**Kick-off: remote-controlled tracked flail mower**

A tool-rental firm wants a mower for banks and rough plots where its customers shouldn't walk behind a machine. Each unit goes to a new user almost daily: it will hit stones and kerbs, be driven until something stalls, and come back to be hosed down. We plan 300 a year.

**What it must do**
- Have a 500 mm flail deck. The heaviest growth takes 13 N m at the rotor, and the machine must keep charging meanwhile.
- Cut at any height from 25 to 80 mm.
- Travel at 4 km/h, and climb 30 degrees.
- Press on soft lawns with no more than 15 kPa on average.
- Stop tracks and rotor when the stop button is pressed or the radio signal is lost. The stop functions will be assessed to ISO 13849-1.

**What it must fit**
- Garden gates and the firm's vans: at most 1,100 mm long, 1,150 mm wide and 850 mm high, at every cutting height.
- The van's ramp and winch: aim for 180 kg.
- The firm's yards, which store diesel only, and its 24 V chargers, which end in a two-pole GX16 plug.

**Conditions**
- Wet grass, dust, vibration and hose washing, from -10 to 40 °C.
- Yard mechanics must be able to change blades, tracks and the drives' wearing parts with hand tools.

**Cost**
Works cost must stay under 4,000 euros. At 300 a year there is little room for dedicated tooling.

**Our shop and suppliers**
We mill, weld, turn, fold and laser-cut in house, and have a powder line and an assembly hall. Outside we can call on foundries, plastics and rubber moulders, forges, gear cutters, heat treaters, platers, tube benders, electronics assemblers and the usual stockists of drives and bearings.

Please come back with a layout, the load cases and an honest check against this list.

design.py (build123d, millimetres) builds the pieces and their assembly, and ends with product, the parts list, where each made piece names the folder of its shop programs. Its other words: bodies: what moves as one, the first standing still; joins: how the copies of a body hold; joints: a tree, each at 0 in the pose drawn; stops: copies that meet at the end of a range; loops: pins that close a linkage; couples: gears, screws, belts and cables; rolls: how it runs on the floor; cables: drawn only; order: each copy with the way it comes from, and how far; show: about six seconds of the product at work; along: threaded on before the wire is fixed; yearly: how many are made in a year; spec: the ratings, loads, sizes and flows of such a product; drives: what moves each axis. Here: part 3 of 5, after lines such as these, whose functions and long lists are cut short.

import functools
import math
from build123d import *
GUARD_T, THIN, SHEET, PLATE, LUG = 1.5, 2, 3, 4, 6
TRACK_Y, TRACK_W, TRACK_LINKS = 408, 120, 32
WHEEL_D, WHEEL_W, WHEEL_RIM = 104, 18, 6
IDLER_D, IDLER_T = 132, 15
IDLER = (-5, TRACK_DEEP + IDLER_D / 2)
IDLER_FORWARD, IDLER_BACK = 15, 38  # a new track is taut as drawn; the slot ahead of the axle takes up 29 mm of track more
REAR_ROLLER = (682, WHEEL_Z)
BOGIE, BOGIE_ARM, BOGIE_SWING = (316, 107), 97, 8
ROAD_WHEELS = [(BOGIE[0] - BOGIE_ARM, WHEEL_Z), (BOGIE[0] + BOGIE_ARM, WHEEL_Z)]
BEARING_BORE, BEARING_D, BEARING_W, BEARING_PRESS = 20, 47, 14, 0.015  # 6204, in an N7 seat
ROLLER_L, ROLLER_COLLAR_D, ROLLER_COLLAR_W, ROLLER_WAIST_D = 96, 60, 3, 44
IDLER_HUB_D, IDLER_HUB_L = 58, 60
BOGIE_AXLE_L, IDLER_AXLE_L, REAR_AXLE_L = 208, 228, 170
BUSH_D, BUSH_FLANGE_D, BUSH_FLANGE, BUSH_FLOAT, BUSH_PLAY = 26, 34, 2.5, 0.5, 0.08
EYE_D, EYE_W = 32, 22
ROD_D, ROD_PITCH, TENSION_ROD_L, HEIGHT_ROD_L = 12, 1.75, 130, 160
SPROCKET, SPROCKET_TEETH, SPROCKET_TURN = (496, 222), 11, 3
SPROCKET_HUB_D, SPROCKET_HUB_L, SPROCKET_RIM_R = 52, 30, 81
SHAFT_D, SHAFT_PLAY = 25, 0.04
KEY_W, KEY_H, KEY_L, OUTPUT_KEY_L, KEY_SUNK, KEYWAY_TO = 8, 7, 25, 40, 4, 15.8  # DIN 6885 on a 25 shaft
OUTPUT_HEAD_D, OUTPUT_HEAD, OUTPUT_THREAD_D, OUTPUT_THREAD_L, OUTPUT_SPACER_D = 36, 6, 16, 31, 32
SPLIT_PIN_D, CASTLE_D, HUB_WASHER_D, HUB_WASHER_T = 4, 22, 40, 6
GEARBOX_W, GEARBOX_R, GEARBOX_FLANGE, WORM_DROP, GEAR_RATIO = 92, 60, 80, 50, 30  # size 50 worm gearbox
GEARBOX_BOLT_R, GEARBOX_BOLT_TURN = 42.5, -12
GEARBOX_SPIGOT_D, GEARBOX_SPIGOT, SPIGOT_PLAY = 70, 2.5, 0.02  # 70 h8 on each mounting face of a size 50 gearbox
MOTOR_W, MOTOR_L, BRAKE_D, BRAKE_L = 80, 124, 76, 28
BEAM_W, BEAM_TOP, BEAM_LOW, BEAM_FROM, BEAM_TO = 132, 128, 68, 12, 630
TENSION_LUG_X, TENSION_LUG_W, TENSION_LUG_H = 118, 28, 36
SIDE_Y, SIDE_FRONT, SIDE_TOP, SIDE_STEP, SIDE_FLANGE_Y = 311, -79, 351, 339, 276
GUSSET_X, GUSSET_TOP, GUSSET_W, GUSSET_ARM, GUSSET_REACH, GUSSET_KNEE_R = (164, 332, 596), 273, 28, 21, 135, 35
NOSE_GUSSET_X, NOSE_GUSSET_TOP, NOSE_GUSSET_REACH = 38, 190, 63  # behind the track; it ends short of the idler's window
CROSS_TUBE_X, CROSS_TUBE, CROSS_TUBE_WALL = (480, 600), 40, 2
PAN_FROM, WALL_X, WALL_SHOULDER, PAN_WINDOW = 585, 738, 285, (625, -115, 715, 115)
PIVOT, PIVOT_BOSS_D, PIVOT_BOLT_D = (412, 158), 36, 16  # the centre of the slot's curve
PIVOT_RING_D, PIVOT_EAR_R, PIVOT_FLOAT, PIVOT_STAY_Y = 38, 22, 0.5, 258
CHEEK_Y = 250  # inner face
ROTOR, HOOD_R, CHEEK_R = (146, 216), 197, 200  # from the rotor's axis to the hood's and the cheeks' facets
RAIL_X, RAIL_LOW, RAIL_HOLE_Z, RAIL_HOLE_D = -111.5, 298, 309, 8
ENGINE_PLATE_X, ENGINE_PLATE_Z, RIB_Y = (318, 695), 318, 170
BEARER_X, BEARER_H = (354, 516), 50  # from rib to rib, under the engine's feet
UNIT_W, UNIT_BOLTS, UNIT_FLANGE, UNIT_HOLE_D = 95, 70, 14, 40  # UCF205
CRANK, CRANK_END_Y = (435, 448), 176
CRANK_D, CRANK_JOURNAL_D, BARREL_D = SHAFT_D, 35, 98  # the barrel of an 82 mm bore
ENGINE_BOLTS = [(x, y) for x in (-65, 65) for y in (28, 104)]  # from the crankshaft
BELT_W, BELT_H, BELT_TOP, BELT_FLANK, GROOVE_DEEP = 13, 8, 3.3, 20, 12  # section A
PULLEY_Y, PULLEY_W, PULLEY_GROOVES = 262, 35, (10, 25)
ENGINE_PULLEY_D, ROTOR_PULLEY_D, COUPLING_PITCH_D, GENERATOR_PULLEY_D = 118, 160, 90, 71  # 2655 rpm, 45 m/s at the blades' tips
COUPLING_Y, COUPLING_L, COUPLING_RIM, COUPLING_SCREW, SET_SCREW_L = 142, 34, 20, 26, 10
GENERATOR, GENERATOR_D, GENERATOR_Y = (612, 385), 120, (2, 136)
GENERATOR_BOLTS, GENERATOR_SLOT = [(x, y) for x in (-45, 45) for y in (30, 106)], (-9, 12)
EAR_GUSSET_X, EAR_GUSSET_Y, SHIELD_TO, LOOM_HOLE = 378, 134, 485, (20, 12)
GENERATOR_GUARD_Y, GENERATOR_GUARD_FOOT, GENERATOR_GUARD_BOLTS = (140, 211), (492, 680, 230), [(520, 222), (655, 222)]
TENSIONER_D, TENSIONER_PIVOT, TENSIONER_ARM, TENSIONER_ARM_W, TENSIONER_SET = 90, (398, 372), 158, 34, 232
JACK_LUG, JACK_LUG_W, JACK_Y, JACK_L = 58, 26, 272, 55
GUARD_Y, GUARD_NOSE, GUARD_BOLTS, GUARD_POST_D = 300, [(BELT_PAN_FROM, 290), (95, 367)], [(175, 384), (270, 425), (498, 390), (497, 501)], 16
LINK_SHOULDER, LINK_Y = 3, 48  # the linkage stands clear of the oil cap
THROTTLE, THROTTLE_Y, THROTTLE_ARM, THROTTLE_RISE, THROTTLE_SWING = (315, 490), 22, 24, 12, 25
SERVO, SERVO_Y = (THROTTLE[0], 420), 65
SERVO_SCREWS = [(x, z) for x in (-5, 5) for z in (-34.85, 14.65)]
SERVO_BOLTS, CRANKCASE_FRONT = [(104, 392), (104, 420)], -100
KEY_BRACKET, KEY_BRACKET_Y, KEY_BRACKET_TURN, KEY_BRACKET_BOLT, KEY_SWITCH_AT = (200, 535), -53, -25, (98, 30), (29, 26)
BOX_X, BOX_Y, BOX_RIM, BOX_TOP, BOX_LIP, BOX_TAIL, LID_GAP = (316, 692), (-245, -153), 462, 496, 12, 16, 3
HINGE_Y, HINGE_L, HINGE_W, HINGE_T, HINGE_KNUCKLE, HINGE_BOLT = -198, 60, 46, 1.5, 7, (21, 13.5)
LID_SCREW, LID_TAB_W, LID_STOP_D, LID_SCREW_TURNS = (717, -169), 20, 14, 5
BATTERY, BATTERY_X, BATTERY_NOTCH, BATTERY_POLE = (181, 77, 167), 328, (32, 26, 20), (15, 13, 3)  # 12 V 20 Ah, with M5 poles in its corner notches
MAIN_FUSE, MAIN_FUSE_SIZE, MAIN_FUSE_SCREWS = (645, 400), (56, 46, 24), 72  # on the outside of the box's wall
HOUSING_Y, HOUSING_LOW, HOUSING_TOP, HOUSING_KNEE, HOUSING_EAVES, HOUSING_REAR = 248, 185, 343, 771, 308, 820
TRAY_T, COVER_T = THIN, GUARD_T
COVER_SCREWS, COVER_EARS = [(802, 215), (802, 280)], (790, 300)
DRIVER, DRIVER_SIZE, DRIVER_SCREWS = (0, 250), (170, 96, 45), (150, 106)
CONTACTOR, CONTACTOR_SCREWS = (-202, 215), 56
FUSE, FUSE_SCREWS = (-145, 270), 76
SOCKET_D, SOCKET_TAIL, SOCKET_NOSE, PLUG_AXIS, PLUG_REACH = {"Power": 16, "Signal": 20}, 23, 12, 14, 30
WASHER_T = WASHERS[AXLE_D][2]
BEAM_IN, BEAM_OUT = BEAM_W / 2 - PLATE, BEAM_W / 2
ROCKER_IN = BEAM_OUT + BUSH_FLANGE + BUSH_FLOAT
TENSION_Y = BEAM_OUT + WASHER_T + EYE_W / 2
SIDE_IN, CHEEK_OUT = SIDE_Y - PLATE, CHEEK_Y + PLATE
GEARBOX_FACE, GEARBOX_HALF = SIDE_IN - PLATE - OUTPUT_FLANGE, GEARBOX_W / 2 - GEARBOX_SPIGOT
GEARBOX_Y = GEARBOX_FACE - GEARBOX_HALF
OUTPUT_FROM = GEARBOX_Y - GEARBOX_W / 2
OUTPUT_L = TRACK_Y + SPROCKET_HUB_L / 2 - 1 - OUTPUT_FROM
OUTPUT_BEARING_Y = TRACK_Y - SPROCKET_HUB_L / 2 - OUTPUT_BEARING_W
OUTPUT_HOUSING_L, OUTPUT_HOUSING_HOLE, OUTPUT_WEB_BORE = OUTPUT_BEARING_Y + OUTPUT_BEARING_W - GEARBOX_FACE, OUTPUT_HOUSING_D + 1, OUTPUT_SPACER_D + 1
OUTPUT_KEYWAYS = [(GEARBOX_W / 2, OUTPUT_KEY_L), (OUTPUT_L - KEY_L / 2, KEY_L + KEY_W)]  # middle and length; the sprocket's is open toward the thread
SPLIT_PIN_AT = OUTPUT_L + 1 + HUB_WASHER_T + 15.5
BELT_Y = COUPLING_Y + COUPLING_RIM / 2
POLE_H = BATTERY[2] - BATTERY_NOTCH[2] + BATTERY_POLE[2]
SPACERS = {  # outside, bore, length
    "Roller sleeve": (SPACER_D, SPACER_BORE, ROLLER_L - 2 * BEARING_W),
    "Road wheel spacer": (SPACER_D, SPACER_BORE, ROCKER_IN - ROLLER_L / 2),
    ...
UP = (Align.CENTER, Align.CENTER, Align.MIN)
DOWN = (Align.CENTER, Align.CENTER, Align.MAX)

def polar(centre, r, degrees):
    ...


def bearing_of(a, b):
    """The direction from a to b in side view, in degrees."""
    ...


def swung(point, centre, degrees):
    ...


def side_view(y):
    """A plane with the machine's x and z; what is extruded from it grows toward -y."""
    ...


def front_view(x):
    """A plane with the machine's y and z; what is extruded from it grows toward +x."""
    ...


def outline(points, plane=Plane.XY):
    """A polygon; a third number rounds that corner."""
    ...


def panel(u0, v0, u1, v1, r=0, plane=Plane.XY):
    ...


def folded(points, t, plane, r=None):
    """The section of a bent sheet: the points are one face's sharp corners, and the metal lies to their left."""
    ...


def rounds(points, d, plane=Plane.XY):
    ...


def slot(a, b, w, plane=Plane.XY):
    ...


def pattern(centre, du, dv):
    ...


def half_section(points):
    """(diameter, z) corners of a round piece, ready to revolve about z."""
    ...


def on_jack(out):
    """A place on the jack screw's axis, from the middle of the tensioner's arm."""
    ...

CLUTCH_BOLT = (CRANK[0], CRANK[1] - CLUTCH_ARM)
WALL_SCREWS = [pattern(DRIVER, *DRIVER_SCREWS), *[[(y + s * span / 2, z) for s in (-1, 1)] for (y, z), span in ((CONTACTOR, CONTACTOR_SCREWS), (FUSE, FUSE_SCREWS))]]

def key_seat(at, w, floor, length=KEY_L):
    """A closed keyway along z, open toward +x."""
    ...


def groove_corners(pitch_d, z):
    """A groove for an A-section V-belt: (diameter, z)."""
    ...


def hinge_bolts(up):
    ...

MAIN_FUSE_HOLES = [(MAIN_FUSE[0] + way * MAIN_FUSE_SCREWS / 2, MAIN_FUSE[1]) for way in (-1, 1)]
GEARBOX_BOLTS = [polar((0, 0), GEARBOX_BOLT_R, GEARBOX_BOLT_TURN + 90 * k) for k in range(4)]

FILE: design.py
def make_gearbox():  # the output's axis is y, the worm lies under it along x
    low, half = -WORM_DROP - 34, GEARBOX_W / 2
    with BuildPart() as case:
        extrude(panel(-GEARBOX_R, low, GEARBOX_R, GEARBOX_R, 14, Plane.XZ), half - 4, both=True)
        extrude(rounds([(0, 0)], 100, Plane.XZ), GEARBOX_HALF, both=True)
        extrude(rounds([(0, 0)], GEARBOX_SPIGOT_D - SPIGOT_PLAY, Plane.XZ), half, both=True)
        extrude(panel(-MOTOR_W / 2, -WORM_DROP - MOTOR_W / 2, MOTOR_W / 2, MOTOR_W / 2 - WORM_DROP, 8, front_view(GEARBOX_FLANGE)), -9)
        extrude(rounds([(0, -WORM_DROP)], 58, front_view(GEARBOX_FLANGE)), -26)
        for y in range(-30, 31, 12):  # cooling grooves
            extrude(panel(-40, y - 3, 40, y + 3, 2, Plane.XY.offset(GEARBOX_R)), -5, mode=Mode.SUBTRACT)
        extrude(rounds([(0, 0)], 90, Plane.XZ), 22, both=True, mode=Mode.SUBTRACT)  # oil room
        extrude(rounds([(0, -WORM_DROP)], 36, Plane.YZ), 36, both=True, mode=Mode.SUBTRACT)
        extrude(rounds([(0, -WORM_DROP)], 20.1, front_view(-52)), 52 + GEARBOX_FLANGE, mode=Mode.SUBTRACT)
        extrude(rounds([(0, 0)], 40.1, Plane.XZ), half, both=True, mode=Mode.SUBTRACT)  # through the 6008 bearings and their seals
        for side in (-1, 1):
            extrude(rounds(GEARBOX_BOLTS, 8, side_view(side * GEARBOX_HALF)), 14, (0, -side, 0), mode=Mode.SUBTRACT)
    return case.part


def make_worm_wheel():  # with its hollow shaft
    with BuildPart() as wheel:
        Cylinder(20, GEARBOX_W)
        Cylinder(24, 43.8)
        Cylinder(39, 22)
        Hole(SHAFT_D / 2)
        extrude(panel(0, -KEY_W / 2, KEYWAY_TO, KEY_W / 2), GEARBOX_W, both=True, mode=Mode.SUBTRACT)
    return wheel.part


def make_worm():
    with BuildPart() as worm:
        revolve(half_section([(0, -51), (20, -51), (20, -24), (21.6, -24), (21.6, 24), (20, 24), (20, GEARBOX_FLANGE), (0, GEARBOX_FLANGE)]))
    return worm.part


def make_motor_stator():
    with BuildPart() as stator:
        extrude(panel(-MOTOR_W / 2, -MOTOR_W / 2, MOTOR_W / 2, MOTOR_W / 2, 14), MOTOR_L)
        for turn in range(0, 360, 90):
            with Locations(Rot(0, 0, turn) * Pos(MOTOR_W / 2, 0, MOTOR_L / 2)):
                with GridLocations(0, 10, 1, 5):
                    Box(5, 4, MOTOR_L - 36, mode=Mode.SUBTRACT)
        with Locations((0, 0, MOTOR_L / 2)):
            Cylinder(21, MOTOR_L - 30, mode=Mode.SUBTRACT)
        Hole(7.05)
    return stator.part


def make_motor_rotor():
    with BuildPart() as rotor:
        Cylinder(7, MOTOR_L + BRAKE_L - 6, align=UP)
        with Locations((0, 0, MOTOR_L / 2)):
            Cylinder(20.4, MOTOR_L - 44)
        with Locations((0, 0, MOTOR_L + 5)):  # brake disc
            Cylinder(28, 5)
    return rotor.part

def make_motor_brake():
    with BuildPart() as brake:
        revolve(half_section([(58, 0), (BRAKE_D, 0), (BRAKE_D, BRAKE_L, 3), (0, BRAKE_L), (0, BRAKE_L - 4), (16, BRAKE_L - 4), (16, 7.8), (58, 7.8)]))
    return brake.part


# ---------------------------------------------------------------- bought: diesel engine, drawn about its crankshaft
SOLE, SHROUD_R, SHROUD_Y, RECOIL_Y = ENGINE_PLATE_Z - CRANK[1], 132, (-100, -6), -146
TANK_X, TANK_Y, TANK_Z, TANK_SEAM, TANK_CAP = (-195, -90), (-100, 95), (138, 258), -116, (-158, 0)
CLEANER_X, CLEANER_Y, CLEANER_Z = (77, 180), (-100, 45), (150, 280)
CYLINDER_Y, HEAD_Z, HEATER_Y = 62, (160, 215), -70
HEATER_BOLTS = [(12, 251), (66, 251), (40, 204)]
LEVER_AT = (THROTTLE[0] - CRANK[0], THROTTLE[1] - CRANK[1])
KEY_LUG = swung((KEY_BRACKET[0] + KEY_BRACKET_BOLT[0], KEY_BRACKET[1] + KEY_BRACKET_BOLT[1]), KEY_BRACKET, KEY_BRACKET_TURN)
KEY_LUG_AT = (KEY_LUG[0] - CRANK[0], KEY_LUG[1] - CRANK[1])
STARTER_AT, SOLENOID_AT, SOLENOID_Y, OIL_CAP = (140, 48), (-79, -8), (132, 174), (11, -30)
CRANK_KEY_Y = (COUPLING_Y + CRANK_END_Y) / 2
ARM_END = polar((0, 0), THROTTLE_ARM, 180 - THROTTLE_RISE)


def shroud_outline(grow, y):
    r = SHROUD_R + grow
    with BuildSketch(side_view(y)) as sketch:
        Circle(r)
        add(outline([polar((0, 0), r, 29), (58 + grow * 0.6, 147 + grow, 22 + grow), (-64 - grow * 0.6, 147 + grow, 22 + grow), polar((0, 0), r, 153)]))
        add(panel(-r, -r - 1, r, SOLE + 4 - min(grow, 0)), mode=Mode.SUBTRACT)
    return sketch.sketch


def make_engine_block():
    with BuildPart() as block:
        flank = [(85, SOLE), (85, SOLE + 14), (76, SOLE + 20), (-CRANKCASE_FRONT, -78, 20), (-CRANKCASE_FRONT, 60, 18)]
        extrude(outline(flank + [(-p[0], *p[1:]) for p in flank[::-1]], side_view(132)), 132)
        extrude(shroud_outline(5, 0), -SHROUD_Y[1])
        extrude(panel(-104, -84, 104, 64, 24, side_view(124)), 8)  # joint of the side cover
        extrude(rounds([(0, 0)], 60, side_view(COUPLING_Y - 2)), 10)
        extrude(rounds(pattern((0, -8), 170, 110), 13, side_view(137)), 6)
        with Locations((0, CYLINDER_Y, 60)):
            Cylinder(BARREL_D / 2, HEAD_Z[0] - 60, align=UP)
        extrude(panel(-55, -2, 58, 70, 10, Plane.XY.offset(HEAD_Z[0])), HEAD_Z[1] - HEAD_Z[0])
        extrude(panel(-42, 60, 46, 108, 8, Plane.XY.offset(HEAD_Z[0])), HEAD_Z[1] - HEAD_Z[0])
        extrude(panel(-52, 8, 16, 104, 14, Plane.XY.offset(HEAD_Z[1])), 40, taper=5)  # rocker cover
        extrude(rounds([(88, 186)], 36, front_view(44)), 14)  # exhaust port
        with Locations((36, CYLINDER_Y, HEAD_Z[1])):  # injector
            Cylinder(9, 30, align=UP)
        for y in (8, 70):  # tank brackets
            extrude(outline([(TANK_X[1], 225), (-48, 205), (-48, 222), (TANK_X[1], 245)], side_view(y + 20)), 20)
        extrude(outline([(-88, 244), (-66, 244), (-62, 296, 10), (-88, 296, 10)], side_view(14)), 6)  # lifting eye
        extrude(rounds([(-75, 283)], 12, side_view(14)), 6, mode=Mode.SUBTRACT)
        extrude(panel(-14, 244, 14, 294, 5, front_view(-88)), 3)  # the tank's top bracket, with its bolts
        with BuildSketch(front_view(-88)):
            with Locations((-7, 285), (7, 285)):
                RegularPolygon(6.4, 6)
        extrude(amount=-8)
        extrude(outline([(-88, 236), (-66, 226), (-66, 246), (-88, 246)], side_view(14)), 6)
        extrude(slot(LEVER_AT, (CRANKCASE_FRONT + 6, LEVER_AT[1]), 18, side_view(THROTTLE_Y + 14)), 10.8)  # carries the throttle lever
        extrude(rounds([LEVER_AT], 8.1, side_view(THROTTLE_Y + 14)), 10.8, mode=Mode.SUBTRACT)
        extrude(rounds([(0, 0)], CRANK_JOURNAL_D + 0.1, side_view(COUPLING_Y)), 160, mode=Mode.SUBTRACT)
        extrude(rounds(ENGINE_BOLTS, 10, Plane.XY.offset(SOLE)), 24, mode=Mode.SUBTRACT)
        extrude(rounds([(y, z - CRANK[1]) for y, z in SERVO_BOLTS], 6, front_view(CRANKCASE_FRONT)), 14, mode=Mode.SUBTRACT)
        with BuildSketch(*[Plane.XY.offset(z) for z in range(70, HEAD_Z[1] - 3, 9)]):  # cooling fins
            add(panel(-54, 2, 57, 130, 16))
        extrude(amount=3)
    return block.part


def make_engine_shroud():
    with BuildPart() as shroud:
        steps = [(0, SHROUD_Y[1]), (0, SHROUD_Y[0] + 20), (-2, SHROUD_Y[0] + 11), (-7, SHROUD_Y[0] + 4), (-17, SHROUD_Y[0])]
        loft([shroud_outline(grow, y).face() for grow, y in steps], ruled=True)
        extrude(shroud_outline(4, SHROUD_Y[1]), 10)
        extrude(rounds([(0, 0)], 204, side_view(SHROUD_Y[0])), 3)
        extrude(rounds([polar((0, 0), 96, a) for a in (76, 104)], 6, side_view(SHROUD_Y[0] - 3)), -8, mode=Mode.SUBTRACT)
        with Locations(across((112, 62), SHROUD_Y[1], -1)):  # blister over the starter's pinion
            Cylinder(26, 56, align=UP)
            with Locations((0, 0, 56)):
                Cone(26, 18, 12, align=UP)
        extrude(panel(-42, 107, 42, 126, 5, side_view(SHROUD_Y[0])), -4, mode=Mode.SUBTRACT)
        extrude(slot(KEY_LUG_AT, (KEY_LUG_AT[0] + 28, KEY_LUG_AT[1] - 12), 18, side_view(KEY_BRACKET_Y + 14)), 14)
        extrude(rounds([KEY_LUG_AT], 8, side_view(KEY_BRACKET_Y + 14)), 14, mode=Mode.SUBTRACT)
        extrude(rounds([(0, 0)], 236, side_view(SHROUD_Y[1])), 82, mode=Mode.SUBTRACT)
        extrude(rounds([(0, 0)], 150, side_view(SHROUD_Y[1])), 100, mode=Mode.SUBTRACT)
    return shroud.part


def make_engine_recoil():  # along z, outward from the shroud
    deep = SHROUD_Y[0] - 3 - RECOIL_Y
    with BuildPart() as cover:
        revolve(half_section([(166, 0), (180, 0), (180, 3), (174, 3), (168, deep, 7), (70, deep), (66, deep - 2), (0, deep - 2), (0, deep - 5), (162, deep - 5)]))
        with BuildSketch():
            with PolarLocations(91, 4, 38):
                SlotCenterToCenter(6, 14)
        extrude(amount=3)
        with BuildSketch(Plane.XY.offset(3)):
            with PolarLocations(95, 4, 38):
                RegularPolygon(5.8, 6)
        extrude(amount=5)
        extrude(outline([(-80, 30), (-122, 44), (-128, 24), (-84, 4)], Plane.XY.offset(12)), 22)  # rope guide
        extrude(outline([(-106, 68, 8), (-130, 72, 10), (-152, 14, 8), (-120, 4, 6)], Plane.XY.offset(10)), 27)  # handle
        with Locations(*[Location((0, 0, 10 + 6 * row), (0, 0, 2.5 * (row % 2))) for row in range(5)]):  # air mesh
            with PolarLocations(84, 25, 18, 125):
                Box(10, 5, 4.2, mode=Mode.SUBTRACT)
    return cover.part


def make_engine_tank():
    with BuildPart() as tank:
        extrude(panel(TANK_Y[0], TANK_Z[0], TANK_Y[1], TANK_Z[1], 0, front_view(TANK_X[0])), TANK_X[1] - TANK_X[0])
        fillet(tank.edges(), 14)
        extrude(panel(TANK_Y[0] - 3, TANK_Z[0] - 3, TANK_Y[1] + 3, TANK_Z[1] + 3, 18, front_view(TANK_SEAM - 6)), 14)
        extrude(panel(TANK_Y[0] - 10, TANK_Z[0] - 10, TANK_Y[1] + 10, TANK_Z[1] + 10, 26, front_view(TANK_SEAM)), 3)
        with Locations((*TANK_CAP, TANK_Z[1])):
            Cylinder(22, 18, align=UP)
    return tank.part


def make_engine_cap():
    with BuildPart() as cap:
        Cylinder(29, 17, align=UP)
        fillet(cap.edges().sort_by(Axis.Z)[-1], 3)
        with PolarLocations(31, 12):
            Cylinder(3.5, 40, mode=Mode.SUBTRACT)
    return cap.part


def make_engine_air_cleaner():
    (x0, x1), (near, far), (z0, z1) = CLEANER_X, CLEANER_Y, CLEANER_Z
    with BuildPart() as cleaner:
        extrude(panel(x0, z0, x1, z1, 22, side_view(far)), far - near - 6)
        fillet(cleaner.edges().group_by(Axis.Y)[-1], 12)
        extrude(panel(x0 - 2, z0 - 2, x1 + 2, z1 + 2, 24, side_view(near + 9)), 9)
        fillet(cleaner.edges().group_by(Axis.Y)[0], 3)
        extrude(panel(x0 + 9, z0 + 9, x1 - 9, z1 - 9, 14, side_view(near)), -4, mode=Mode.SUBTRACT)
        with BuildSketch(side_view(near + 4)):
            with Locations(((x0 + x1) / 2, (z0 + z1) / 2)):
                Ellipse(29, 45)
                Ellipse(26, 42, mode=Mode.SUBTRACT)
        extrude(amount=2)
        for z, way in ((z1, 1), (z0, -1)):  # the screws of its cover
            with BuildSketch(Plane.XY.offset(z)):
                with Locations((x0 + 32, -50)):
                    RegularPolygon(6.4, 6)
            extrude(amount=7 * way)
    return cleaner.part


def make_engine_intake():
    with BuildPart() as intake:
        corners = [polar(p, 16, bearing_of((39, 235), p)) for p in HEATER_BOLTS]
        extrude(outline([(*p, 9) for p in corners], side_view(HEATER_Y + 32)), 32)
        extrude(rounds([(36, 196)], 44, side_view(-2)), 46)
        extrude(slot((2, 200), (56, 196), 22, side_view(-2)), 36)
        with BuildSketch(side_view(-38)):
            with Locations((2, 200)):
                RegularPolygon(7.5, 6)
        extrude(amount=6)
        with Locations((46, -32, 152)):
            Cylinder(28, 8, align=UP)
            Cone(25, 19, 36, align=UP)
        extrude(rounds([(-30, 196)], 34, front_view(50)), CLEANER_X[0] - 50)
    return intake.part


def make_engine_intake_cover():
    with BuildPart() as cover:
        extrude(outline([(*polar(p, 15, bearing_of((39, 235), p)), 8) for p in HEATER_BOLTS], side_view(HEATER_Y)), 2)
        with BuildSketch(side_view(HEATER_Y - 2)):
            with Locations(*HEATER_BOLTS):
                RegularPolygon(5.8, 6)
        extrude(amount=5)
    return cover.part


def make_engine_silencer():
    with BuildPart() as silencer:
        extrude(panel(80, 130, 172, 232, 34, side_view(190)), 130)
        fillet(silencer.edges().filter_by(Axis.Y, reverse=True), 8)
        extrude(rounds([(y, z) for y in range(82, 171, 22) for z in (170, 192)], 11, front_view(172)), -2, mode=Mode.SUBTRACT)
        extrude(rounds([(88, 186)], 30, front_view(58)), 26)
        extrude(rounds([(126, 181)], 28, side_view(215)), 26)
        extrude(rounds([(126, 181)], 24, side_view(215)), 24, mode=Mode.SUBTRACT)
    return silencer.part


def make_engine_starter():
    with BuildPart() as starter:
        extrude(rounds([STARTER_AT], 74, side_view(135)), 135)
        extrude(rounds([(STARTER_AT[0] + 42, STARTER_AT[1] + 24)], 42, side_view(85)), 75)
        extrude(rounds([(STARTER_AT[0] + 48, STARTER_AT[1] + 28)], 8, side_view(97)), 12)
    return starter.part


def make_engine_governor_plate():
    with BuildPart() as plate:
        extrude(panel(42, -2, 114, 40, 6, front_view(CRANKCASE_FRONT)), -3)
        extrude(rounds([(100, 8)], 44, front_view(CRANKCASE_FRONT - 5)), -3)
        extrude(rounds([(100, 8)], 12, front_view(CRANKCASE_FRONT - 2)), -12)
        extrude(outline([(CRANKCASE_FRONT - 2, -3), (CRANKCASE_FRONT - 22, -3, 4), (CRANKCASE_FRONT - 30, 14, 12), (CRANKCASE_FRONT - 20, 30, 4), (CRANKCASE_FRONT - 2, 30)], side_view(46)), 3)
        extrude(rounds([(CRANKCASE_FRONT - 14, 13)], 11, side_view(43)), 5)
        extrude(rounds([(72, 30)], 8, front_view(CRANKCASE_FRONT - 2)), -12)
        with Locations((CRANKCASE_FRONT - 5, 108, 34)):  # speed stop and its lock nut
            Cylinder(3, 28, align=UP)
            with Locations((-0.5, 0, 8)):
                Cylinder(5, 5, align=UP)
    return plate.part


def make_engine_knob():
    with BuildPart() as knob:
        extrude(rounds([(72, 30)], 30, front_view(CRANKCASE_FRONT - 14)), -14)
        fillet(knob.edges().filter_by(GeomType.CIRCLE), 4)
    return knob.part


def make_engine_oil_cap():
    (y, z), face = OIL_CAP, CRANKCASE_FRONT
    with BuildPart() as cap:
        extrude(rounds([OIL_CAP], 20, front_view(face)), -6)
        extrude(outline([(face - 5, z - 16), (face - 18, z - 16, 3), (face - 18, z + 16, 3), (face - 5, z + 16)], side_view(y + 3)), 6)
    return cap.part


def make_engine_stop_solenoid():  # a spring shuts the fuel off when it is dead
    with BuildPart() as solenoid:
        extrude(rounds([SOLENOID_AT], 22, side_view(SOLENOID_Y[1])), SOLENOID_Y[1] - SOLENOID_Y[0])
    return solenoid.part


def make_engine_fuel_cock():
    with BuildPart() as cock:
        with Locations((-140, -62, TANK_Z[0])):
            Cylinder(7, 24, align=DOWN)
        extrude(rounds([(-62, TANK_Z[0] - 18)], 11, front_view(-150)), 36)
        with Locations((-107, -62, TANK_Z[0] - 30)):  # outlet union
            Cylinder(8, 19, align=UP)
        extrude(panel(-146, TANK_Z[0] - 26, -134, TANK_Z[0] - 10, 3, side_view(-66)), 9)
    return cock.part


def make_engine_fuel_hose():
    with BuildPart() as hose:
        with BuildLine() as path:
            Line((TANK_X[1], -22, 244), (-38, -22, 244))
            ThreePointArc((-38, -22, 244), (-16, -22, 222), (-38, -22, 200))
        sweep(rounds([(-22, 244)], 9, front_view(TANK_X[1])), path.wire())
        extrude(rounds([(-38, 200)], 12, side_view(-2)), 27)
    return hose.part


def make_engine_decompressor():
    with BuildPart() as lever:
        extrude(panel(-34, -12, -12, 30, 3, Plane.XY.offset(HEAD_Z[1] + 40)), 7)
    return lever.part


def make_crankshaft():  # with flywheel and fan; along z, which lies along the machine's y
    with BuildPart() as crank:
        revolve(half_section([(0, -70), (220, -70), (220, -14), (CRANK_JOURNAL_D, -14), (CRANK_JOURNAL_D, COUPLING_Y), (CRANK_D, COUPLING_Y), (CRANK_D, CRANK_END_Y - 1), (CRANK_D - 2, CRANK_END_Y), (0, CRANK_END_Y)]))
        with Locations((0, 0, -70)):
            with PolarLocations(88, 18):
                Box(36, 3, 14, align=DOWN)
        extrude(key_seat(CRANK_KEY_Y, KEY_W, CRANK_D / 2 - KEY_SUNK), KEY_H, mode=Mode.SUBTRACT)
    return crank.part


def make_throttle_lever():  # about its spindle, which carries the grip at one end and the governor's arm at the other
    out, arm = polar((0, 0), 1, 153), side_view(LINK_Y + 3 - THROTTLE_Y)
    grip = Plane((32 * out[0], -10, 32 * out[1]), z_dir=(out[0], 0, out[1]))
    with BuildPart() as lever:
        extrude(slot((0, 0), polar((0, 0), 42, 153), 15, side_view(3)), 3)
        extrude(rounds([(0, 0)], 24, grip), 62)
        fillet(lever.edges().filter_by(GeomType.CIRCLE).sort_by(Axis.X)[0], 3)
        extrude(rounds([(0, 0)], 14, Plane.XZ), 4)
        extrude(rounds([(0, 0)], 8, arm), LINK_Y + 3 - THROTTLE_Y)
        extrude(rounds([(0, 0)], 12, arm), LINK_Y + 3 - THROTTLE_Y - 14.2)
        extrude(slot((0, 0), ARM_END, 13, arm), 3)
        extrude(rounds([ARM_END], 3, arm), 3, mode=Mode.SUBTRACT)
    return lever.part


def make_servo_case():  # about its output, the ears' underside on y = 0
    with BuildPart() as case:
        extrude(panel(-10, -30.3, 10, 10.1, 1, side_view(26.7)), 36.7)
        extrude(panel(-10, -37.35, 10, 17.15, 1.5, Plane.XZ), 2.5)
        extrude(rounds([(0, 0)], 13, side_view(-10)), 1.6)
        extrude(rounds(SERVO_SCREWS, 4.4, Plane.XZ), 2.5, mode=Mode.SUBTRACT)
        extrude(rounds([(0, 0)], 6, side_view(-8)), 4, mode=Mode.SUBTRACT)
    return case.part


def make_servo_horn():
    face = LINK_Y + 3 - SERVO_Y
    with BuildPart() as horn:
        extrude(slot((0, 0), ARM_END, 10, side_view(face)), 3)
        extrude(rounds([(0, 0)], 5.9, side_view(-8.1)), -face - 8.1)
        extrude(rounds([ARM_END], 3, side_view(face)), 3, mode=Mode.SUBTRACT)
    return horn.part


def make_key_switch():  # its panel lies between z = 0 and z = 3
    with BuildPart() as switch:
        revolve(half_section([(0, -38), (24, -38), (24, -28), (32, -28), (32, 0), (19, 0), (19, 26), (0, 26)]))
    return switch.part


def make_key_switch_bezel():
    with BuildPart() as bezel:
        revolve(half_section([(19, SHEET), (34, SHEET), (34, 12), (28, 14), (27, 24), (19, 24)]))
    return bezel.part


def make_starter_key():  # the spare hangs on its ring, in a weather hood
    ring_y = -7
    with BuildPart() as key:
        extrude(panel(-9, 26, 9, 42, 2, Plane.YZ), 1.2, both=True)
        with Locations(Location((-2, ring_y, 40), (90, 0, 0))):
            Torus(10, 1.1)
        extrude(slot((-21, 36), (-11, 37), 6, side_view(ring_y)), 1.5, both=True)
        with Locations(Location((-20, ring_y, 33), (0, -63, 0))):
            Cylinder(14.5, 24, align=UP)
            with Locations((0, 0, 8)):
                Cylinder(13, 16, align=UP, mode=Mode.SUBTRACT)
                Box(6, 2, 36, align=UP)
    return key.part


def make_cable_tie():
    with BuildPart() as tie:
        Cylinder(18.2, 3.6, align=UP)
        extrude(outline([(17.5, 0), (18.2, 4), (41, 121), (39.7, 121), (16.5, 4)], Plane.YZ), 1.8, both=True)
        Cylinder(16.9, 12, mode=Mode.SUBTRACT)  # pulled tight on the bezel
    return tie.part


def make_generator_stator():
    y0, y1 = GENERATOR_Y
    sole = ENGINE_PLATE_Z - GENERATOR[1]
    with BuildPart() as stator:
        extrude(rounds([(0, 0)], GENERATOR_D, side_view(y1)), y1 - y0)
        fillet(stator.edges().filter_by(GeomType.CIRCLE), 10)
        extrude(outline([(-58, sole), (58, sole), (58, sole + 22), (-58, sole + 22)], side_view(y1 - 18)), y1 - y0 - 34)
        for y in (y0, y1):
            extrude(rounds([polar((0, 0), 40, 30 * k) for k in range(12)], 11, side_view(y)), 4, both=True, mode=Mode.SUBTRACT)
        extrude(rounds([(28, 0), (0, 28)], 8, side_view(y0)), 10)  # terminals
        extrude(rounds([(0, 0)], 72, side_view(y1 - 25)), y1 - y0 - 50, mode=Mode.SUBTRACT)
        extrude(rounds([(0, 0)], 17.1, side_view(y1)), y1 - y0 - 8, mode=Mode.SUBTRACT)
        extrude(rounds(GENERATOR_BOLTS, 8, Plane.XY.offset(sole)), 18, mode=Mode.SUBTRACT)
    return stator.part


def make_generator_rotor():  # with its pulley; along z, which lies along the machine's y
    y0, y1 = GENERATOR_Y
    with BuildPart() as rotor:
        revolve(half_section([(0, y0 + 10), (17, y0 + 10), (17, y0 + 30), (70, y0 + 30), (70, y1 - 30), (17, y1 - 30), (17, BELT_Y + 16), (0, BELT_Y + 16)]))
        with Locations((0, 0, BELT_Y)):
            Cylinder(GENERATOR_PULLEY_D / 2 + BELT_TOP, COUPLING_RIM)
        revolve(half_section(groove_corners(GENERATOR_PULLEY_D, BELT_Y)), mode=Mode.SUBTRACT)
    return rotor.part


# ---------------------------------------------------------------- bought: box fittings and electrics
def hinge_leaf(up, knuckles):
    """About the pin, which lies along y; the leaf's back is at +x."""
    back, pitch = HINGE_KNUCKLE / 2, HINGE_L / 5
    with BuildPart() as leaf:
        extrude(panel(-HINGE_L / 2, up * (back + 0.3), HINGE_L / 2, up * HINGE_W / 2, 1, front_view(back)), -HINGE_T)
        for k in knuckles:
            y = (k - 2) * pitch
            extrude(rounds([(0, 0)], HINGE_KNUCKLE, side_view(y)), pitch / 2 - 0.1, both=True)
            extrude(panel(y - pitch / 2 + 0.1, 0, y + pitch / 2 - 0.1, up * (back + 1), 0, front_view(back)), -HINGE_T)
        extrude(rounds([(s * HINGE_BOLT[0], up * HINGE_BOLT[1]) for s in (-1, 1)], 5.5, front_view(back)), -HINGE_T, mode=Mode.SUBTRACT)
        extrude(rounds([(0, 0)], 3.6 if up > 0 else 3.5, Plane.XZ), HINGE_L / 2 + 1, both=True, mode=Mode.SUBTRACT if up > 0 else Mode.ADD)
    return leaf.part


def make_fixed_leaf():
    return hinge_leaf(-1, (0, 2, 4))


def make_moving_leaf():
    return hinge_leaf(1, (1, 3))


BATTERY_POLES = [(x, BATTERY[1] - BATTERY_POLE[1]) for x in (BATTERY_POLE[0], BATTERY[0] - BATTERY_POLE[0])]
POLE_THREAD_L, LUG_PALM, LUG_BARREL_D, LUG_REACH = 10, 1.5, 8, 16


def make_battery():
    (long, wide, high), (notch_l, notch_w, notch_h) = BATTERY, BATTERY_NOTCH
    floor = Plane.XY.offset(high - notch_h)
    with BuildPart() as battery:
        extrude(panel(0, 0, long, wide, 4), high)
        for x in (0, long - notch_l):
            extrude(panel(x, wide - notch_w, x + notch_l, wide, 0, floor), notch_h, mode=Mode.SUBTRACT)
        extrude(rounds(BATTERY_POLES, 12, floor), BATTERY_POLE[2])
        extrude(rounds(BATTERY_POLES, 5, Plane.XY.offset(POLE_H)), -POLE_THREAD_L, mode=Mode.SUBTRACT)
    return battery.part


def make_battery_link():  # a braid with a loop, so that the batteries can move on each other
    pole = BATTERY_POLE[0]
    with BuildPart() as link:
        extrude(folded([(-pole - 6, 0), (6 - pole, 0), (-4, 10), (4, 10), (pole - 6, 0), (pole + 6, 0)], LUG_PALM, Plane.XZ), 6, both=True)
        extrude(rounds([(-pole, 0), (pole, 0)], 5.5), LUG_PALM, mode=Mode.SUBTRACT)
    return link.part


def make_main_fuse():  # in its covered holder
    (wide, high, deep), ears = MAIN_FUSE_SIZE, [(way * MAIN_FUSE_SCREWS / 2, 0) for way in (-1, 1)]
    with BuildPart() as fuse:
        extrude(slot(*ears, 14), 3)
        extrude(panel(-wide / 2, -high / 2, wide / 2, high / 2, 4), deep)
        extrude(rounds(ears, 5.5), 3, mode=Mode.SUBTRACT)
    return fuse.part


def make_cable_lug():
    with BuildPart() as lug:
        extrude(slot((0, 0), (4, 0), 10), LUG_PALM)
        extrude(rounds([(0, LUG_BARREL_D / 2 + 0.2)], LUG_BARREL_D, front_view(LUG_REACH)), -9)
        Hole(2.65)
    return lug.part


def make_driver():
    wide, high, deep = DRIVER_SIZE
    with BuildPart() as driver:
        extrude(panel(-wide / 2, -high / 2 - 10, wide / 2, high / 2 + 10, 4), 3)
        extrude(panel(-wide / 2, -high / 2, wide / 2, high / 2, 3), deep)
        with Locations((0, 0, deep)):
            with GridLocations(10, 0, 15, 1):
                Box(6, high, 16, mode=Mode.SUBTRACT)
        extrude(rounds(pattern((0, 0), *DRIVER_SCREWS), 5.5), 3, mode=Mode.SUBTRACT)
    return driver.part


def make_contactor():
    with BuildPart() as contactor:
        extrude(slot((-CONTACTOR_SCREWS / 2, 0), (CONTACTOR_SCREWS / 2, 0), 16), 2)
        extrude(rounds([(0, 22)], 42, Plane.XZ), 22, both=True)
        extrude(panel(-22, 2, 22, 44, 4, side_view(34)), 14)
        extrude(rounds([(-12, 26), (12, 26)], 8, side_view(44)), 10)
        extrude(rounds([(-CONTACTOR_SCREWS / 2, 0), (CONTACTOR_SCREWS / 2, 0)], 5.5), 2, mode=Mode.SUBTRACT)
    return contactor.part


def make_fuse_block():
    with BuildPart() as fuse:
        extrude(slot((-FUSE_SCREWS / 2, 0), (FUSE_SCREWS / 2, 0), 14), 3)
        extrude(panel(-30, -12, 30, 12, 3), 30)
        extrude(rounds([(-FUSE_SCREWS / 2, 0), (FUSE_SCREWS / 2, 0)], 5.5), 3, mode=Mode.SUBTRACT)
    return fuse.part


def make_receiver():
    with BuildPart() as receiver:
        extrude(panel(-20, -11, 20, 11, 2), 14)
    return receiver.part


def make_panel_nut(d, outside, height):
    with BuildPart() as nut:
        with BuildSketch():
            RegularPolygon(outside / 2, 6, major_radius=False)
            Circle(d / 2, mode=Mode.SUBTRACT)
        extrude(amount=-height)
    return nut.part


def make_stop_button():
    with BuildPart() as button:
        revolve(half_section([(0, -36), (20, -36), (20, -13), (22, -13), (22, 0), (29.5, 0), (29.5, 11), (18, 11), (18, 20), (40, 20, 1.5), (40, 39, 9), (0, 39)]))
    return button.part


def make_isolator():
    with BuildPart() as switch:
        revolve(half_section([(0, -30), (21, -30), (21, -14), (22, -14), (22, 0), (40, 0), (40, 8, 2), (0, 8)]))
        extrude(panel(-18, -5, 18, 5, 3, Plane.XY.offset(8)), 16)
    return switch.part


def make_socket():
    with BuildPart() as socket:
        revolve(half_section([(0, -14), (16, -14), (16, 0), (19, 0), (19, 2), (16, 2), (16, 8), (13, 8), (13, 0), (0, 0)]))
    return socket.part


def make_wall_socket(kind):
    d = SOCKET_D[kind]
    with BuildPart() as socket:
        revolve(half_section([(0, -SOCKET_TAIL), (d - 4, -SOCKET_TAIL), (d - 4, -12), (d, -12), (d, 0), (d + 6, 0), (d + 6, 2), (d - 2, 2), (d - 2, SOCKET_NOSE - 1), (d - 4, SOCKET_NOSE), (0, SOCKET_NOSE)]))
        extrude(panel(-1.5, 0, 1.5, d / 2, 0, Plane.XY.offset(2)), SOCKET_NOSE - 3)  # key
    return socket.part


def make_wall_plug(kind):  # right-angled, and latched on its socket
    d = SOCKET_D[kind]
    with BuildPart() as plug:
        revolve(half_section([(0, 2), (d + 4, 2), (d + 4, 2 * PLUG_AXIS - 4, 3), (0, 2 * PLUG_AXIS - 4)]))
        extrude(rounds([(0, PLUG_AXIS)], d - 4, Plane.XZ), PLUG_REACH)
        Cylinder(d / 2 - 1, SOCKET_NOSE, align=UP, mode=Mode.SUBTRACT)
        extrude(panel(-1.6, 0, 1.6, d / 2 + 0.1), SOCKET_NOSE, mode=Mode.SUBTRACT)
    return plug.part


def make_aerial():
    with BuildPart() as aerial:
        revolve(half_section([(0, -10), (6, -10), (6, 0), (12, 0), (12, 12), (10, 14), (9, 40, 3), (0, 40)]))
    return aerial.part


def make_transmitter():  # from its front edge, lying on its back
    with BuildPart() as case:
        extrude(outline([(4, -60, 8), (60, -69, 60), (146, -66, 22), (146, 66, 22), (60, 69, 60), (4, 60, 8)]), 46)
        fillet(case.edges().group_by(Axis.Z)[-1], 7)
        fillet(case.edges().group_by(Axis.Z)[0], 5)
        for y in (-58, 68):  # feet
            extrude(outline([(0, -5, 3), (14, -6, 6), (44, 2), (30, 20), (8, 40), (0, 40, 2)], side_view(y)), 10)
        with Locations((92, -36, 46), (92, 36, 46)):  # gimbals
            Cone(26, 23, 5, align=UP)
            Cylinder(2.5, 16, align=UP)
        with Locations((92, -36, 57), (92, 36, 57)):
            Cylinder(4.5, 11, align=UP)
        with Locations((128, -48, 45), (128, 48, 45)):  # switches
            Cylinder(2, 14, align=UP)
        extrude(panel(22, -26, 56, 26, 4, Plane.XY.offset(46)), 2)
        with Locations(Location((74, 0, 48), (90, 0, 0))):  # eye for the neck strap
            Torus(6, 1.5)
        for y in (-50, 60):  # rear feet
            extrude(slot((104, 4), (132, 4), 8, side_view(y)), 10)
        extrude(panel(-40, 17, -22, 27, 1, front_view(5)), 3, mode=Mode.SUBTRACT)  # charging port
        extrude(panel(-40, 8, 44, 34, 2, front_view(4)), 1, mode=Mode.SUBTRACT)  # battery door
        extrude(rounds([(66, 18)], 7, side_view(-60)), 12, mode=Mode.SUBTRACT)  # trainer socket
        with BuildLine() as path:  # carrying handle
            FilletPolyline((142, -38, 18), (170, -38, 18), (170, 38, 18), (142, 38, 18), radius=10)
        sweep(rounds([(-38, 18)], 4, front_view(142)), path.wire())
    return case.part


# ---------------------------------------------------------------- where each copy lies, what it moves with, and when it goes in
PLACES, BODIES, JOINS, JOINTS, STOPS, LOOPS, COUPLES, DRIVES = {}, {"chassis": []}, [], [], [], [], [], []
ABOVE, BELOW, FRONT, REAR = (0, 0, 1), (0, 0, -1), (-1, 0, 0), (1, 0, 0)
SIDES = {-1: "left", 1: "right"}
HERE = Location()


def put(piece, body, place=HERE):
    """Sets a copy of a piece on a body, and gives the copy's name."""
    PLACES.setdefault(piece, []).append(place)
    copy = f"{piece}-{len(PLACES[piece])}"
    BODIES.setdefault(body, []).append(copy)
    return copy


def join(how, first, *others):
    JOINS.extend([first, other, how] for other in others)


def sideways(way):
    return (0, way, 0)


def slanted(degrees):
    x, z = polar((0, 0), 1, degrees)
    return (x, 0, z)


def at(point, y=0):
    return [point[0], y, point[1]]


def across(point, y, way=1, turn=0):
    """A piece's z along the machine's y, either way, with its x turned in side view."""
    return Plane(tuple(at(point, y)), slanted(turn), sideways(way)).location


def facing(origin, way, x_dir=(0, 1, 0)):
    return Plane(tuple(origin), x_dir, way).location


def hinge(name, on, point, y=0, way=1, **more):
    """A hinge that lies across the machine, named for the body that it moves."""
    JOINTS.append({"name": name, "type": "hinge", "on": on, "moves": name, "at": at(point, y), "axis": sideways(way), **more})


class Bench(list):
    """Steps of assembly."""

    def first(self, *copies):
        self.append({"put": list(copies)})
        return copies[0]

    def fit(self, way, travel, *copies):
        self.append({"put": list(copies), "from": way, "travel": travel})
        return copies[0]

    def lead(self, path, *copies):
        self.append({"put": list(copies), "path": path})
        return copies[0]

    def in_place(self, how, *copies):
        self.append({"put": list(copies), "in_place": how})
        return copies[0]

    def group(self, name, bench):
        self.append({"group": name, "steps": bench})
        return f"@{name}"


def lay_out_frame(line):
    pan = line.first(put("Pan", "chassis"))
    tubes = [put("Cross tube", "chassis", Pos(x, 0, BEAM_TOP - CROSS_TUBE / 2)) for x in CROSS_TUBE_X]
    line.fit(BELOW, 60, *tubes)
    tray = line.fit(REAR, 100, put("Control tray", "chassis"))
    nuts = [put("Weld nut M5", "chassis", facing((WALL_X - SHEET, *p), FRONT)) for p in sum(WALL_SCREWS, [])]
    line.fit(FRONT, 15, *nuts)
    join("weld", pan, tubes[1], tray, *nuts)
    for side, name in SIDES.items():
        out = sideways(side)
        plate = line.fit(out, 60, put(f"{name.title()} side plate", "chassis"))
        beam = line.fit(out, 60, put("Track beam", "chassis", Pos(0, side * TRACK_Y)))
        gussets = [put(piece, "chassis", facing((x - side * PLATE / 2, side * SIDE_Y, BEAM_TOP), (side, 0, 0), out))
                   for piece, stations in (("Gusset", GUSSET_X), ("Nose gusset", [NOSE_GUSSET_X])) for x in stations]
        line.fit(ABOVE, 260, *gussets)
        lugs = [put("Tension lug", "chassis", facing((TENSION_LUG_X + LUG / 2 - way * LUG / 2, side * TRACK_Y + way * BEAM_OUT, IDLER[1]), (way, 0, 0), sideways(way))) for way in (side, -side)]
        line.fit(BELOW, 60, *lugs)
        boss = line.fit(sideways(-side), 40, put("Pivot boss", "chassis", across(PIVOT, side * SIDE_IN, -side)))
        stay = line.fit(BELOW, 80, put("Pivot stay", "chassis", side_view(side * (PIVOT_STAY_Y + LUG / 2) + LUG / 2).location))
        pad = line.fit(sideways(-side), 20, put("Gearbox pad", "chassis", across(SPROCKET, side * SIDE_IN, -side, GEARBOX_BOLT_TURN)))
        nuts = [put("Weld nut M5", "chassis", across(p, side * (HOUSING_Y - TRAY_T), -side)) for p in COVER_SCREWS]
        line.fit(sideways(-side), 15, *nuts)
        join("weld", tray, *nuts)
        join("weld", stay, boss, tubes[0])
        join("weld", plate, pan, *tubes, *gussets, boss, pad)
        join("weld", beam, *tubes, *gussets, *lugs)


def fit_bearing(bench, seat, place, way, wheel, axle, kind="Wheel bearing"):
    outer = bench.fit(sideways(way), 40, put(f"{kind} outer ring", wheel, place), put(f"{kind} inner ring", axle, place))
    join("press", seat, outer)


def build_roller(line, name, axle, point, y):
    """A pair of wheels on one hub; the track's horns run between them."""
    bench = Bench()
    hub = bench.first(put("Roller hub", name, across(point, y)))
    wheels = [bench.fit(sideways(way), 40, put("Roller wheel", name, across(point, y + way * (ROLLER_L / 2 - WHEEL_W), way))) for way in SIDES]
    join("weld", hub, *wheels)
    for way in SIDES:
        if way > 0:
            bench.fit(sideways(way), ROLLER_L + 10, put("Roller sleeve", axle, across(point, y - ROLLER_L / 2 + BEARING_W)))
        fit_bearing(bench, hub, across(point, y + way * (ROLLER_L / 2 - BEARING_W), way), way, name, axle)
    line.fit(BELOW, 110, line.group(name, bench))
    hinge(name, axle, point, y, -1)
    return wheels[0]


def fit_axle_nut(line, body, point, y, way, nut="Axle lock nut"):
    washer = line.fit(sideways(way), 40, put("Washer M20", body, across(point, y, way)))
    return washer, line.fit(sideways(way), 40, put(nut, body, across(point, y + way * WASHER_T, way)))


def lay_out_bogie(line, side, beam):
    name, y, wheels = f"{SIDES[side]} bogie", side * TRACK_Y, {}
    hinge(name, "chassis", BOGIE, y, -1, range=[-BOGIE_SWING, BOGIE_SWING], holds_by="load")
    line.fit(BELOW, 80, put("Bogie sleeve", "chassis", across(BOGIE, y - BEAM_IN)))
    for point, end, swing in zip(ROAD_WHEELS, ("front", "rear"), (-BOGIE_SWING, BOGIE_SWING)):
        wheel = f"{SIDES[side]} {end} road wheel"
        wheels[wheel] = build_roller(line, wheel, name, point, y)
        spacer = line.fit(BELOW, 70, *[put("Road wheel spacer", name, across(point, y + way * ROLLER_L / 2, way)) for way in SIDES])
        STOPS.append({"joint": name, "at": swing, "between": [spacer, beam]})
    for way in SIDES:
        bench = Bench()
        bench.first(put("Rocker link", name, across(BOGIE, y + way * (ROCKER_IN + LUG / 2) + LUG / 2, -1)))
        bench.fit(sideways(-way), 20, put("Rocker bush", "chassis", across(BOGIE, y + way * BEAM_OUT, way)))
        line.fit(BELOW, 90, line.group(f"{name}, {SIDES[way]} link", bench))
    for body, point, play in (("chassis", BOGIE, BUSH_FLOAT), (name, ROAD_WHEELS[0], 0), (name, ROAD_WHEELS[1], 0)):
        line.fit(sideways(side), BOGIE_AXLE_L, put("Bogie axle", body, across(point, y)))
        for way in SIDES:
            fit_axle_nut(line, body, point, y + way * (ROCKER_IN + LUG + play), way)
    return wheels


def lay_out_rear_roller(line, side):
    name, y = f"{SIDES[side]} rear roller", side * TRACK_Y
    wheel = build_roller(line, name, "chassis", REAR_ROLLER, y)
    line.fit(REAR, 80, *[put("Rear roller spacer", "chassis", across(REAR_ROLLER, y + way * ROLLER_L / 2, way)) for way in SIDES])
    line.fit(sideways(side), REAR_AXLE_L + 10, put("Rear axle", "chassis", across(REAR_ROLLER, y + side * BEAM_OUT, side)))
    fit_axle_nut(line, "chassis", REAR_ROLLER, y - side * BEAM_OUT, -side)
    return {name: wheel}


def eye_rod(bench, body, ring, piece, point, y, lean):
    """A threaded rod welded to an eye."""
    eye = bench.first(put(ring, body, across(point, y - SPACERS[ring][2] / 2)))
    rod = bench.fit(slanted(lean), 20, put(piece, body, facing(at(polar(point, EYE_D / 2, lean), y), slanted(lean + 180))))
    join("weld", eye, rod)
    return rod

def lay_out_idler(line, side, beam):
    name, y, bench = f"{SIDES[side]} idler", side * TRACK_Y, Bench()
    axle, backed_off = f"{name} axle", {}
    hub = bench.first(put("Idler hub", name, across(IDLER, y)))
    disc = bench.fit(sideways(1), 60, put("Idler disc", name, across(IDLER, y - IDLER_T / 2)))
    join("weld", hub, disc)
    for way in SIDES:
        if way > 0:
            bench.fit(sideways(way), IDLER_HUB_L, put("Idler sleeve", axle, across(IDLER, y - IDLER_HUB_L / 2 + BEARING_W)))
        fit_bearing(bench, hub, across(IDLER, y + way * (IDLER_HUB_L / 2 - BEARING_W), way), way, name, axle)
    line.fit(FRONT, 120, line.group(name, bench))
    line.fit(FRONT, 80, *[put("Idler spacer", axle, across(IDLER, y + way * IDLER_HUB_L / 2, way)) for way in SIDES])
    washer = line.fit(FRONT, 80, *[put("Washer M20", axle, across(IDLER, y + way * face, way)) for face in (BEAM_IN - WASHER_T, BEAM_OUT) for way in SIDES])
    for way, flank in ((side, "outer"), (-side, "inner")):
        bench, nut, seat = Bench(), f"{SIDES[side]} {flank} tension nut", [TENSION_LUG_X, y + way * TENSION_Y, IDLER[1]]
        eye_rod(bench, axle, "Rod eye", "Tension rod", IDLER, seat[1], 0)
        bench.fit(REAR, 50, put("Adjusting nut", nut, facing(seat, FRONT)))
        line.fit(FRONT, 200, line.group(f"{SIDES[side]} {flank} tension rod", bench))
        backed_off[nut] = math.ceil(IDLER_BACK / ROD_PITCH) * 360
        # The nut can run the rod's whole length; its range is as much as frees the idler
        JOINTS.append({"name": nut, "type": "screw", "on": axle, "moves": nut, "at": seat, "axis": FRONT, "pitch": ROD_PITCH, "range": [0, backed_off[nut]]})
    shaft = line.fit(sideways(side), IDLER_AXLE_L, put("Idler axle", axle, across(IDLER, y)))
    for way in SIDES:
        fit_axle_nut(line, axle, IDLER, y + way * (TENSION_Y + EYE_W / 2), way, "Clamp nut")
    JOINTS.append({"name": axle, "type": "slide", "on": "chassis", "moves": axle, "at": at(IDLER, y), "axis": REAR, "range": [-IDLER_FORWARD, IDLER_BACK],
                   "after": backed_off, "holds_by": [washer, beam]})
    hinge(name, axle, IDLER, y, -1)
    STOPS.extend({"joint": axle, "at": end, "between": [shaft, beam]} for end in (-IDLER_FORWARD, IDLER_BACK))
    return {name: disc}


def lay_out_track_drive(line, side):
    name, rotor, y, out = f"{SIDES[side]} sprocket", f"{SIDES[side]} motor", side * GEARBOX_Y, sideways(side)
    worm_axis = facing((SPROCKET[0], y, SPROCKET[1] - WORM_DROP), REAR)
    keyed = lambda y, way=side: across(SPROCKET, y, way, SPROCKET_TURN)
    unit = [put("Gearbox", "chassis", Pos(*at(SPROCKET, y))), put("Worm wheel", name, keyed(y)), put("Worm", rotor, worm_axis),
            put("Motor stator", "chassis", worm_axis * Pos(0, 0, GEARBOX_FLANGE)), put("Motor rotor", rotor, worm_axis * Pos(0, 0, GEARBOX_FLANGE)),
            put("Motor brake", "chassis", worm_axis * Pos(0, 0, GEARBOX_FLANGE + MOTOR_L))]
    line.lead([(0, -side * OUTPUT_HOUSING_L - side * 30, 0), (0, 0, 260)], put("Output housing", "chassis", across(SPROCKET, side * GEARBOX_FACE, side, GEARBOX_BOLT_TURN)))
    line.lead([(0, -side * 60, 0), (0, 0, 260)], *unit)
    line.fit(out, 35, *[put("Bolt M8x30", "chassis", across((SPROCKET[0] + x, SPROCKET[1] + z), side * SIDE_Y, side)) for x, z in GEARBOX_BOLTS])
    line.fit(out, OUTPUT_HOUSING_L, put("Output spacer", name, keyed(side * (OUTPUT_FROM + GEARBOX_W))))
    bearing = keyed(side * OUTPUT_BEARING_Y)
    line.fit(out, 40, put("Output bearing outer ring", "chassis", bearing), put("Output bearing inner ring", name, bearing))
    sprocket = line.fit(ABOVE, 150, put("Sprocket", name, keyed(side * TRACK_Y)))
    bench, shaft = Bench(), keyed(side * OUTPUT_FROM)
    wheel_key, sprocket_key = [shaft * Pos(SHAFT_D / 2 - KEY_SUNK, 0, z) for z, _ in OUTPUT_KEYWAYS]
    bench.first(put("Output shaft", name, shaft))
    bench.fit(slanted(SPROCKET_TURN), 20, put("Output key", name, wheel_key))
    line.fit(sideways(-side), OUTPUT_L + OUTPUT_THREAD_L + 10, line.group(f"{SIDES[side]} output shaft", bench))  # smeared with anti-fretting paste
    line.fit(out, KEY_L + OUTPUT_THREAD_L + 10, put("Sprocket key", name, sprocket_key * Rot(0, 90, 0)))
    hub_face = TRACK_Y + SPROCKET_HUB_L / 2
    line.fit(out, 40, put("Hub washer", name, keyed(side * hub_face)))
    line.fit(out, 40, put("Castle nut", name, keyed(side * (hub_face + HUB_WASHER_T))))
    line.fit(slanted(SPROCKET_TURN), 45, put("Split pin", name, shaft * Location((CASTLE_D / 2, 0, SPLIT_PIN_AT), (0, 90, 0))))
    hinge(name, "chassis", SPROCKET, side * TRACK_Y, -1)
    JOINTS.append({"name": rotor, "type": "hinge", "on": "chassis", "moves": rotor, "at": list(worm_axis.position), "axis": REAR})
    COUPLES.append({"follows": rotor, "drive": name, "ratio": GEAR_RATIO, "between": [unit[2], unit[1]], "unit": True})
    # 2.5 N m at 40 A, x 30 at 80%, gives the rating, which climbs 28 degrees; 30 degrees take 62 N m; the driver, set to 66 A, gives the peak; 102 rpm is 4.04 km/h
    DRIVES.append({"joint": name, "by": unit[3:5], "rated": 60, "peak": 100, "speed": 612, "brake": True})
    return name, sprocket


def lay_out_track(line, side):
    beam = f"Track beam-{1 + (side > 0)}"
    wheels = {**lay_out_bogie(line, side, beam), **lay_out_rear_roller(line, side), **lay_out_idler(line, side, beam)}
    drive, sprocket = lay_out_track_drive(line, side)
    track = line.in_place("wound", put("Track", "chassis", Pos(0, side * TRACK_Y)))
    for name, wheel in wheels.items():
        COUPLES.append({"follows": name, "drive": drive, "between": [wheel, sprocket], "belt": track})


def hinge_nuts(bench, body, up):
    nuts = [put("Weld nut M5", body, facing((BOX_X[0] + THIN, y, z), REAR)) for y, z in hinge_bolts(up)]
    bench.fit(REAR, 15, *nuts)
    return nuts


JACK_OUT, JACK_IN = slanted(TENSIONER_SET - 90), slanted(TENSIONER_SET + 90)


def lay_out_deck_frame(bench):
    hood = bench.first(put("Hood", "deck"))
    ribs = [put("Plate rib", "deck", side_view(side * RIB_Y + PLATE / 2).location) for side in SIDES]
    bench.fit(REAR, 60, *ribs)
    bearers = [put("Plate bearer", "deck", facing((x - PLATE / 2, 0, ENGINE_PLATE_Z - PLATE), REAR)) for x in BEARER_X]
    bench.fit(ABOVE, 70, *bearers)
    plate = bench.fit(ABOVE, 120, put("Engine plate", "deck", Pos(0, 0, ENGINE_PLATE_Z - PLATE)))
    rail = bench.fit(FRONT, 20, put("Curtain rail", "deck", front_view(RAIL_X).location))
    join("weld", hood, *ribs, rail)
    for piece in (plate, *bearers):
        join("weld", piece, *ribs)
    join("weld", plate, *bearers)
    for side, name in SIDES.items():
        cheek = bench.fit(sideways(side), 30, put(f"{name.title()} cheek", "deck"))
        join("weld", cheek, hood, plate, rail, bench.fit(sideways(-side), 20, put("Pivot ring", "deck", across(PIVOT, side * CHEEK_Y, -side))))
    posts = [put("Guard post", "deck", across(p, CHEEK_OUT)) for p in GUARD_BOLTS]
    bench.fit(sideways(1), 20, *posts)
    band = bench.fit(sideways(1), 60, put("Belt band", "deck"))
    lug = bench.fit(sideways(1), 40, put("Jack lug", "deck", facing(at(on_jack(JACK_LUG), CHEEK_OUT), JACK_OUT)))
    join("weld", lug, bench.fit(JACK_IN, 15, put("Weld nut M10", "deck", facing(at(on_jack(JACK_LUG), JACK_Y), JACK_IN))))
    nuts = [put(piece, "deck", across(p, CHEEK_Y, -1)) for piece, p in (("Weld nut M12", TENSIONER_PIVOT), ("Weld nut M8", CLUTCH_BOLT))]
    bench.fit(sideways(-1), 15, *nuts)
    gusset = bench.fit(ABOVE, 200, put("Ear gusset", "deck", front_view(EAR_GUSSET_X).location))
    shield = bench.fit(ABOVE, 220, put("Coupling shield", "deck"))
    join("weld", cheek, *posts, band, lug, *nuts, gusset, shield)
    join("weld", plate, gusset, shield)
    join("weld", gusset, shield)
    nuts = [put("Weld nut M6", "deck", facing((x, y, ENGINE_PLATE_Z - PLATE), BELOW)) for x, y in GENERATOR_GUARD_BOLTS]
    bench.fit(BELOW, 15, *nuts)
    box = bench.fit(ABOVE, 120, put("Battery box", "deck"))
    wall = bench.fit(ABOVE, 200, put("Box wall", "deck", side_view(BOX_Y[1]).location))
    strap = bench.fit(ABOVE, 230, put("Lifting strap", "deck", side_view(BOX_Y[1] + LUG).location))
    join("weld", plate, box, wall, strap, *nuts)
    join("weld", wall, strap)
    nuts = [put("Weld nut M5", "deck", across(p, BOX_Y[1] - THIN, -1)) for p in MAIN_FUSE_HOLES]
    bench.fit(sideways(-1), 15, *nuts)
    join("weld", wall, *nuts)
    stop = bench.fit(ABOVE, 15, put("Lid stop", "deck", Pos(*LID_SCREW, BOX_RIM)))
    nut = bench.fit(BELOW, 15, put("Weld nut M6", "deck", facing((*LID_SCREW, BOX_RIM - THIN), BELOW)))
    join("weld", box, wall, stop, nut, *hinge_nuts(bench, "deck", -1))
    return box, stop


def fit_unit(bench, point, y, shaft, travel):
    """A UCF205 with its back at y and its hub toward the left."""
    place = across(point, y, -1)
    return bench.fit(sideways(1 if y > 0 else -1), travel, put("Bearing unit", "deck", place), put("Bearing unit outer ring", "deck", place), put("Bearing unit inner ring", shaft, place))


def unit_bolts(point, y, way):
    return [put("Bolt M10x30", "deck", across(p, y, way)) for p in pattern(point, UNIT_BOLTS, UNIT_BOLTS)]


def unit_nuts(point, y, way):
    return [put("Lock nut M10", "deck", across(p, y, way)) for p in pattern(point, UNIT_BOLTS, UNIT_BOLTS)]


def fit_rotor_pulley(bench):
    shaft = across(ROTOR, PULLEY_Y)
    bench.fit(REAR, 20, put("Pulley key", "rotor", shaft * Pos(SHAFT_D / 2 - KEY_SUNK, 0, PULLEY_W / 2)))
    pulley = bench.fit(sideways(1), 60, put("Rotor pulley", "rotor", shaft))
    bench.fit(ABOVE, 90, put("Set screw", "rotor", shaft * Location((0, -SHAFT_D / 2 - SET_SCREW_L, PULLEY_GROOVES[0]), (90, 0, 0))))
    return pulley
